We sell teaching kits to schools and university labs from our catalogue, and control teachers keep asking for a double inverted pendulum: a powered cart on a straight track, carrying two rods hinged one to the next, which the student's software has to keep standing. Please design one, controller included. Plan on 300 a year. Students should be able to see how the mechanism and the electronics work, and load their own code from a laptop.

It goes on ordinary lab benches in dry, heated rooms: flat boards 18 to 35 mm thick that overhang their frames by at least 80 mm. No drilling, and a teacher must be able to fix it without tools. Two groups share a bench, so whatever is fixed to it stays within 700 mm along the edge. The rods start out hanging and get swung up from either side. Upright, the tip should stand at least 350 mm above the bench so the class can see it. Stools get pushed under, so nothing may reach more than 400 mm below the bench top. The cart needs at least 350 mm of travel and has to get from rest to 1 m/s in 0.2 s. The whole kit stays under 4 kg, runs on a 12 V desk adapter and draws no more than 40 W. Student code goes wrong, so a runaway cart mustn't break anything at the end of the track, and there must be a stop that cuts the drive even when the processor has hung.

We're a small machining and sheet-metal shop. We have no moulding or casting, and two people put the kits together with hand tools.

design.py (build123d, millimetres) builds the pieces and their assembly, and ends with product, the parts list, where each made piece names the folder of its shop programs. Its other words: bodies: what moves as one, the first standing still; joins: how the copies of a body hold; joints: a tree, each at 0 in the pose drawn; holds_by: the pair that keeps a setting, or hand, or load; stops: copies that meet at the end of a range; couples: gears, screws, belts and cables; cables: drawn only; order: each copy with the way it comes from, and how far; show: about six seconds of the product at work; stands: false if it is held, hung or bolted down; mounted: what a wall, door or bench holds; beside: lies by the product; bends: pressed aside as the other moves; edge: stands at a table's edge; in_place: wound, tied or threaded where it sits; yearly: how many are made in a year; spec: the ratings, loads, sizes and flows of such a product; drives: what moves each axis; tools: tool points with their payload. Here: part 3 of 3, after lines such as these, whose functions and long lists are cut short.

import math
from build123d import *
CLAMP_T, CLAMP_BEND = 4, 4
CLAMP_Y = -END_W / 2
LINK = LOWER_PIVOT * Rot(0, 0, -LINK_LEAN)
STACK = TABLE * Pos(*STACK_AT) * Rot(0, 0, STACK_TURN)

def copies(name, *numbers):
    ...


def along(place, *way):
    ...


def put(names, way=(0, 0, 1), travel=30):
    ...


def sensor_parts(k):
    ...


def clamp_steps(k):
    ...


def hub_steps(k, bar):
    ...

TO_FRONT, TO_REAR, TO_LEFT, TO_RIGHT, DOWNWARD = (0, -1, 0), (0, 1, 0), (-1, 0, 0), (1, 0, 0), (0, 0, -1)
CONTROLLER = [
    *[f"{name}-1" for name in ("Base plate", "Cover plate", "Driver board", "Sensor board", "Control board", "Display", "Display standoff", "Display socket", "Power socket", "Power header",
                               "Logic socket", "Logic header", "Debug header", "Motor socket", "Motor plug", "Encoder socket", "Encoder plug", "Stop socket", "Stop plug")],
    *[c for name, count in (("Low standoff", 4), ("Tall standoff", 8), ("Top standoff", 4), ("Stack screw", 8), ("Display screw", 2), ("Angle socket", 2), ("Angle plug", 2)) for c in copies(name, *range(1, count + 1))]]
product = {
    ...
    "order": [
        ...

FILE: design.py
        {"group": "cart", "steps": [
            put("Cart-1"), put(copies("Ball bush", 1, 2), TO_RIGHT, 50), put(copies("Bush screw", 1, 2, 3, 4), travel=10),
            put(copies("Bumper", 1, 2), TO_LEFT, 5), put(copies("Bumper", 3, 4), TO_RIGHT, 5), put("Cable clip-1", travel=5),
            put("Sensor plate-1", TO_FRONT, 10), put(copies("Plate screw", 1, 2, 3), TO_FRONT, 10),
            put([*sensor_parts(1), "Sensor shaft-1"], TO_REAR, 20), put(copies("Lower sensor screw", 1, 2, 3), TO_FRONT, 10)]},
        {"group": "idler", "steps": [
            put("Idler pulley-1"), put("Pulley flange-3", TO_FRONT, 15), put("Pulley flange-4", TO_REAR, 5),
            put(["Bearing outer ring-1", "Bearing inner ring-1"], TO_FRONT, 10), put("Long spacer-1", TO_REAR, 20), put(["Bearing outer ring-2", "Bearing inner ring-2"], TO_REAR, 10)]},
        *[{"group": f"end plate {k}", "steps": [put(f"End plate-{k}"), put(copies("Dowel", 2 * k - 1, 2 * k), way, 10)]} for k, way in ((1, TO_RIGHT), (2, TO_LEFT))],
        *[{"group": f"clamp {k}", "steps": clamp_steps(k)} for k in (1, 2)],
        put("Rear cheek-1", TO_REAR, 15), put(copies("Lock washer", 15, 16), TO_REAR, 5), put(copies("Slot screw", 7, 8), TO_REAR, 10),
        put("Axle washer-2", TO_REAR, 5), put("Axle bolt-1", TO_REAR, 60), put("Long spacer-2", TO_FRONT, 60), put("@idler", TO_FRONT, 50), put("Short spacer-1", TO_FRONT, 25),
        put("@cart"), {"put": ["Belt-1"], "in_place": "wound"},  # the endless belt is looped over both pulleys before the front cheek goes on
        put("Idler cheek-1", TO_FRONT, 25), put(copies("Lock washer", 13, 14), TO_FRONT, 5), put(copies("Slot screw", 5, 6), TO_FRONT, 10),
        put("Axle washer-1", TO_FRONT, 12), put("Axle nut-1", TO_FRONT, 12),
        put("@end plate 1", TO_LEFT, 10), put("@end plate 2", TO_RIGHT, 10), put(copies("Guide rod", 1, 2), TO_LEFT, 570), put(copies("Guide screw", 1, 2, 3, 4), DOWNWARD, 10),
        put("@clamp 1", TO_LEFT, 80), put(copies("End washer", 1, 2), TO_LEFT, 5), put(copies("End screw", 1, 2), TO_LEFT, 25),
        put("@clamp 2", TO_RIGHT, 80), put(copies("End washer", 3, 4), TO_RIGHT, 5), put(copies("End screw", 3, 4), TO_RIGHT, 25),
        put(copies("Belt clamp", 1, 2), travel=10), put(copies("Belt washer", 1, 2, 3, 4), travel=5), put(copies("Belt screw", 1, 2, 3, 4), travel=10),
        *hub_steps(1, "Link-1"),
        {"group": "head", "steps": [
            put("Sensor bracket-1"), put([*sensor_parts(2), "Sensor shaft-2"], TO_REAR, 20), put(copies("Upper sensor screw", 1, 2, 3, 4), TO_FRONT, 10),
            put("Ribbon clamp-1", TO_REAR, 5), put("Ribbon screw-1", TO_REAR, 10)]},
        put("@head", along(LINK, 0, 1, 0), 15), put(copies("Link screw", 1, 2), TO_REAR, 8),
        *hub_steps(2, "Pendulum rod-1"),
        {"group": "driver board", "steps": [put("Driver board-1"), put(["Power socket-1", "Motor socket-1", "Stop socket-1"], travel=10)]},
        {"group": "sensor board", "steps": [put("Sensor board-1"), put("Power header-1", DOWNWARD, 10), put(["Logic socket-1", "Encoder socket-1", *copies("Angle socket", 1, 2)], travel=10)]},
        {"group": "control board", "steps": [put("Control board-1"), put("Logic header-1", DOWNWARD, 10), put(["Display socket-1", "Debug header-1", "Display standoff-1"], travel=10), put("Display screw-1", DOWNWARD, 10)]},
        {"group": "controller", "steps": [
            put("Base plate-1"), put(copies("Low standoff", 1, 2, 3, 4), travel=10), put(copies("Stack screw", 1, 2, 3, 4), DOWNWARD, 10),
            put("@driver board"), put(copies("Tall standoff", 1, 2, 3, 4), travel=15), put("@sensor board"), put(copies("Tall standoff", 5, 6, 7, 8), travel=15),
            put("@control board"), put(copies("Top standoff", 1, 2, 3, 4), travel=10), put("Cover plate-1"), put(copies("Stack screw", 5, 6, 7, 8), travel=10),
            put("Display-1", travel=15), put("Display screw-2", travel=10)]},
        put("@controller", travel=60), put(["Stop box-1", "Stop button-1"]),
        put(["Motor plug-1", "Stop plug-1", "Encoder plug-1", *copies("Angle plug", 1, 2)], along(STACK, 0, 1, 0), 12), put("Encoder plug-2", TO_LEFT, 12), {"put": ["Cable tie-1"], "in_place": "tied"},
    ],
    "show": [
        {"move": {"cart": -15, "lower pivot": 7, "upper pivot": -4}, "seconds": 0.4},
        {"move": {"cart": 140, "lower pivot": -12, "upper pivot": 6}, "seconds": 1},
        {"move": {"cart": -120, "lower pivot": 6, "upper pivot": -5}, "seconds": 1.2},
        {"move": {"cart": -40, "lower pivot": 177, "upper pivot": 25}, "seconds": 0.9},
        {"move": {"cart": 60, "lower pivot": 250, "upper pivot": -20}, "seconds": 0.6},
        {"move": {"cart": -80, "lower pivot": 110, "upper pivot": 50}, "seconds": 0.7},
        {"move": {"cart": 30, "lower pivot": -10, "upper pivot": 12}, "seconds": 0.7},
        {"move": {"cart": 0, "lower pivot": 0, "upper pivot": 0}, "seconds": 0.6},
    ],
    "stands": False,
    "mounted": copies("Clamp body", 1, 2),
    "beside": [*CONTROLLER, "Stop box-1", "Stop button-1"],  # they stand loose on the table, which is not drawn
    "edge": [0, -1, -CLAMP_Y - CLAMP_T - CLAMP_BEND],
    "spec": {"grams": 3340, "volts": 12, "watts": 40},
}
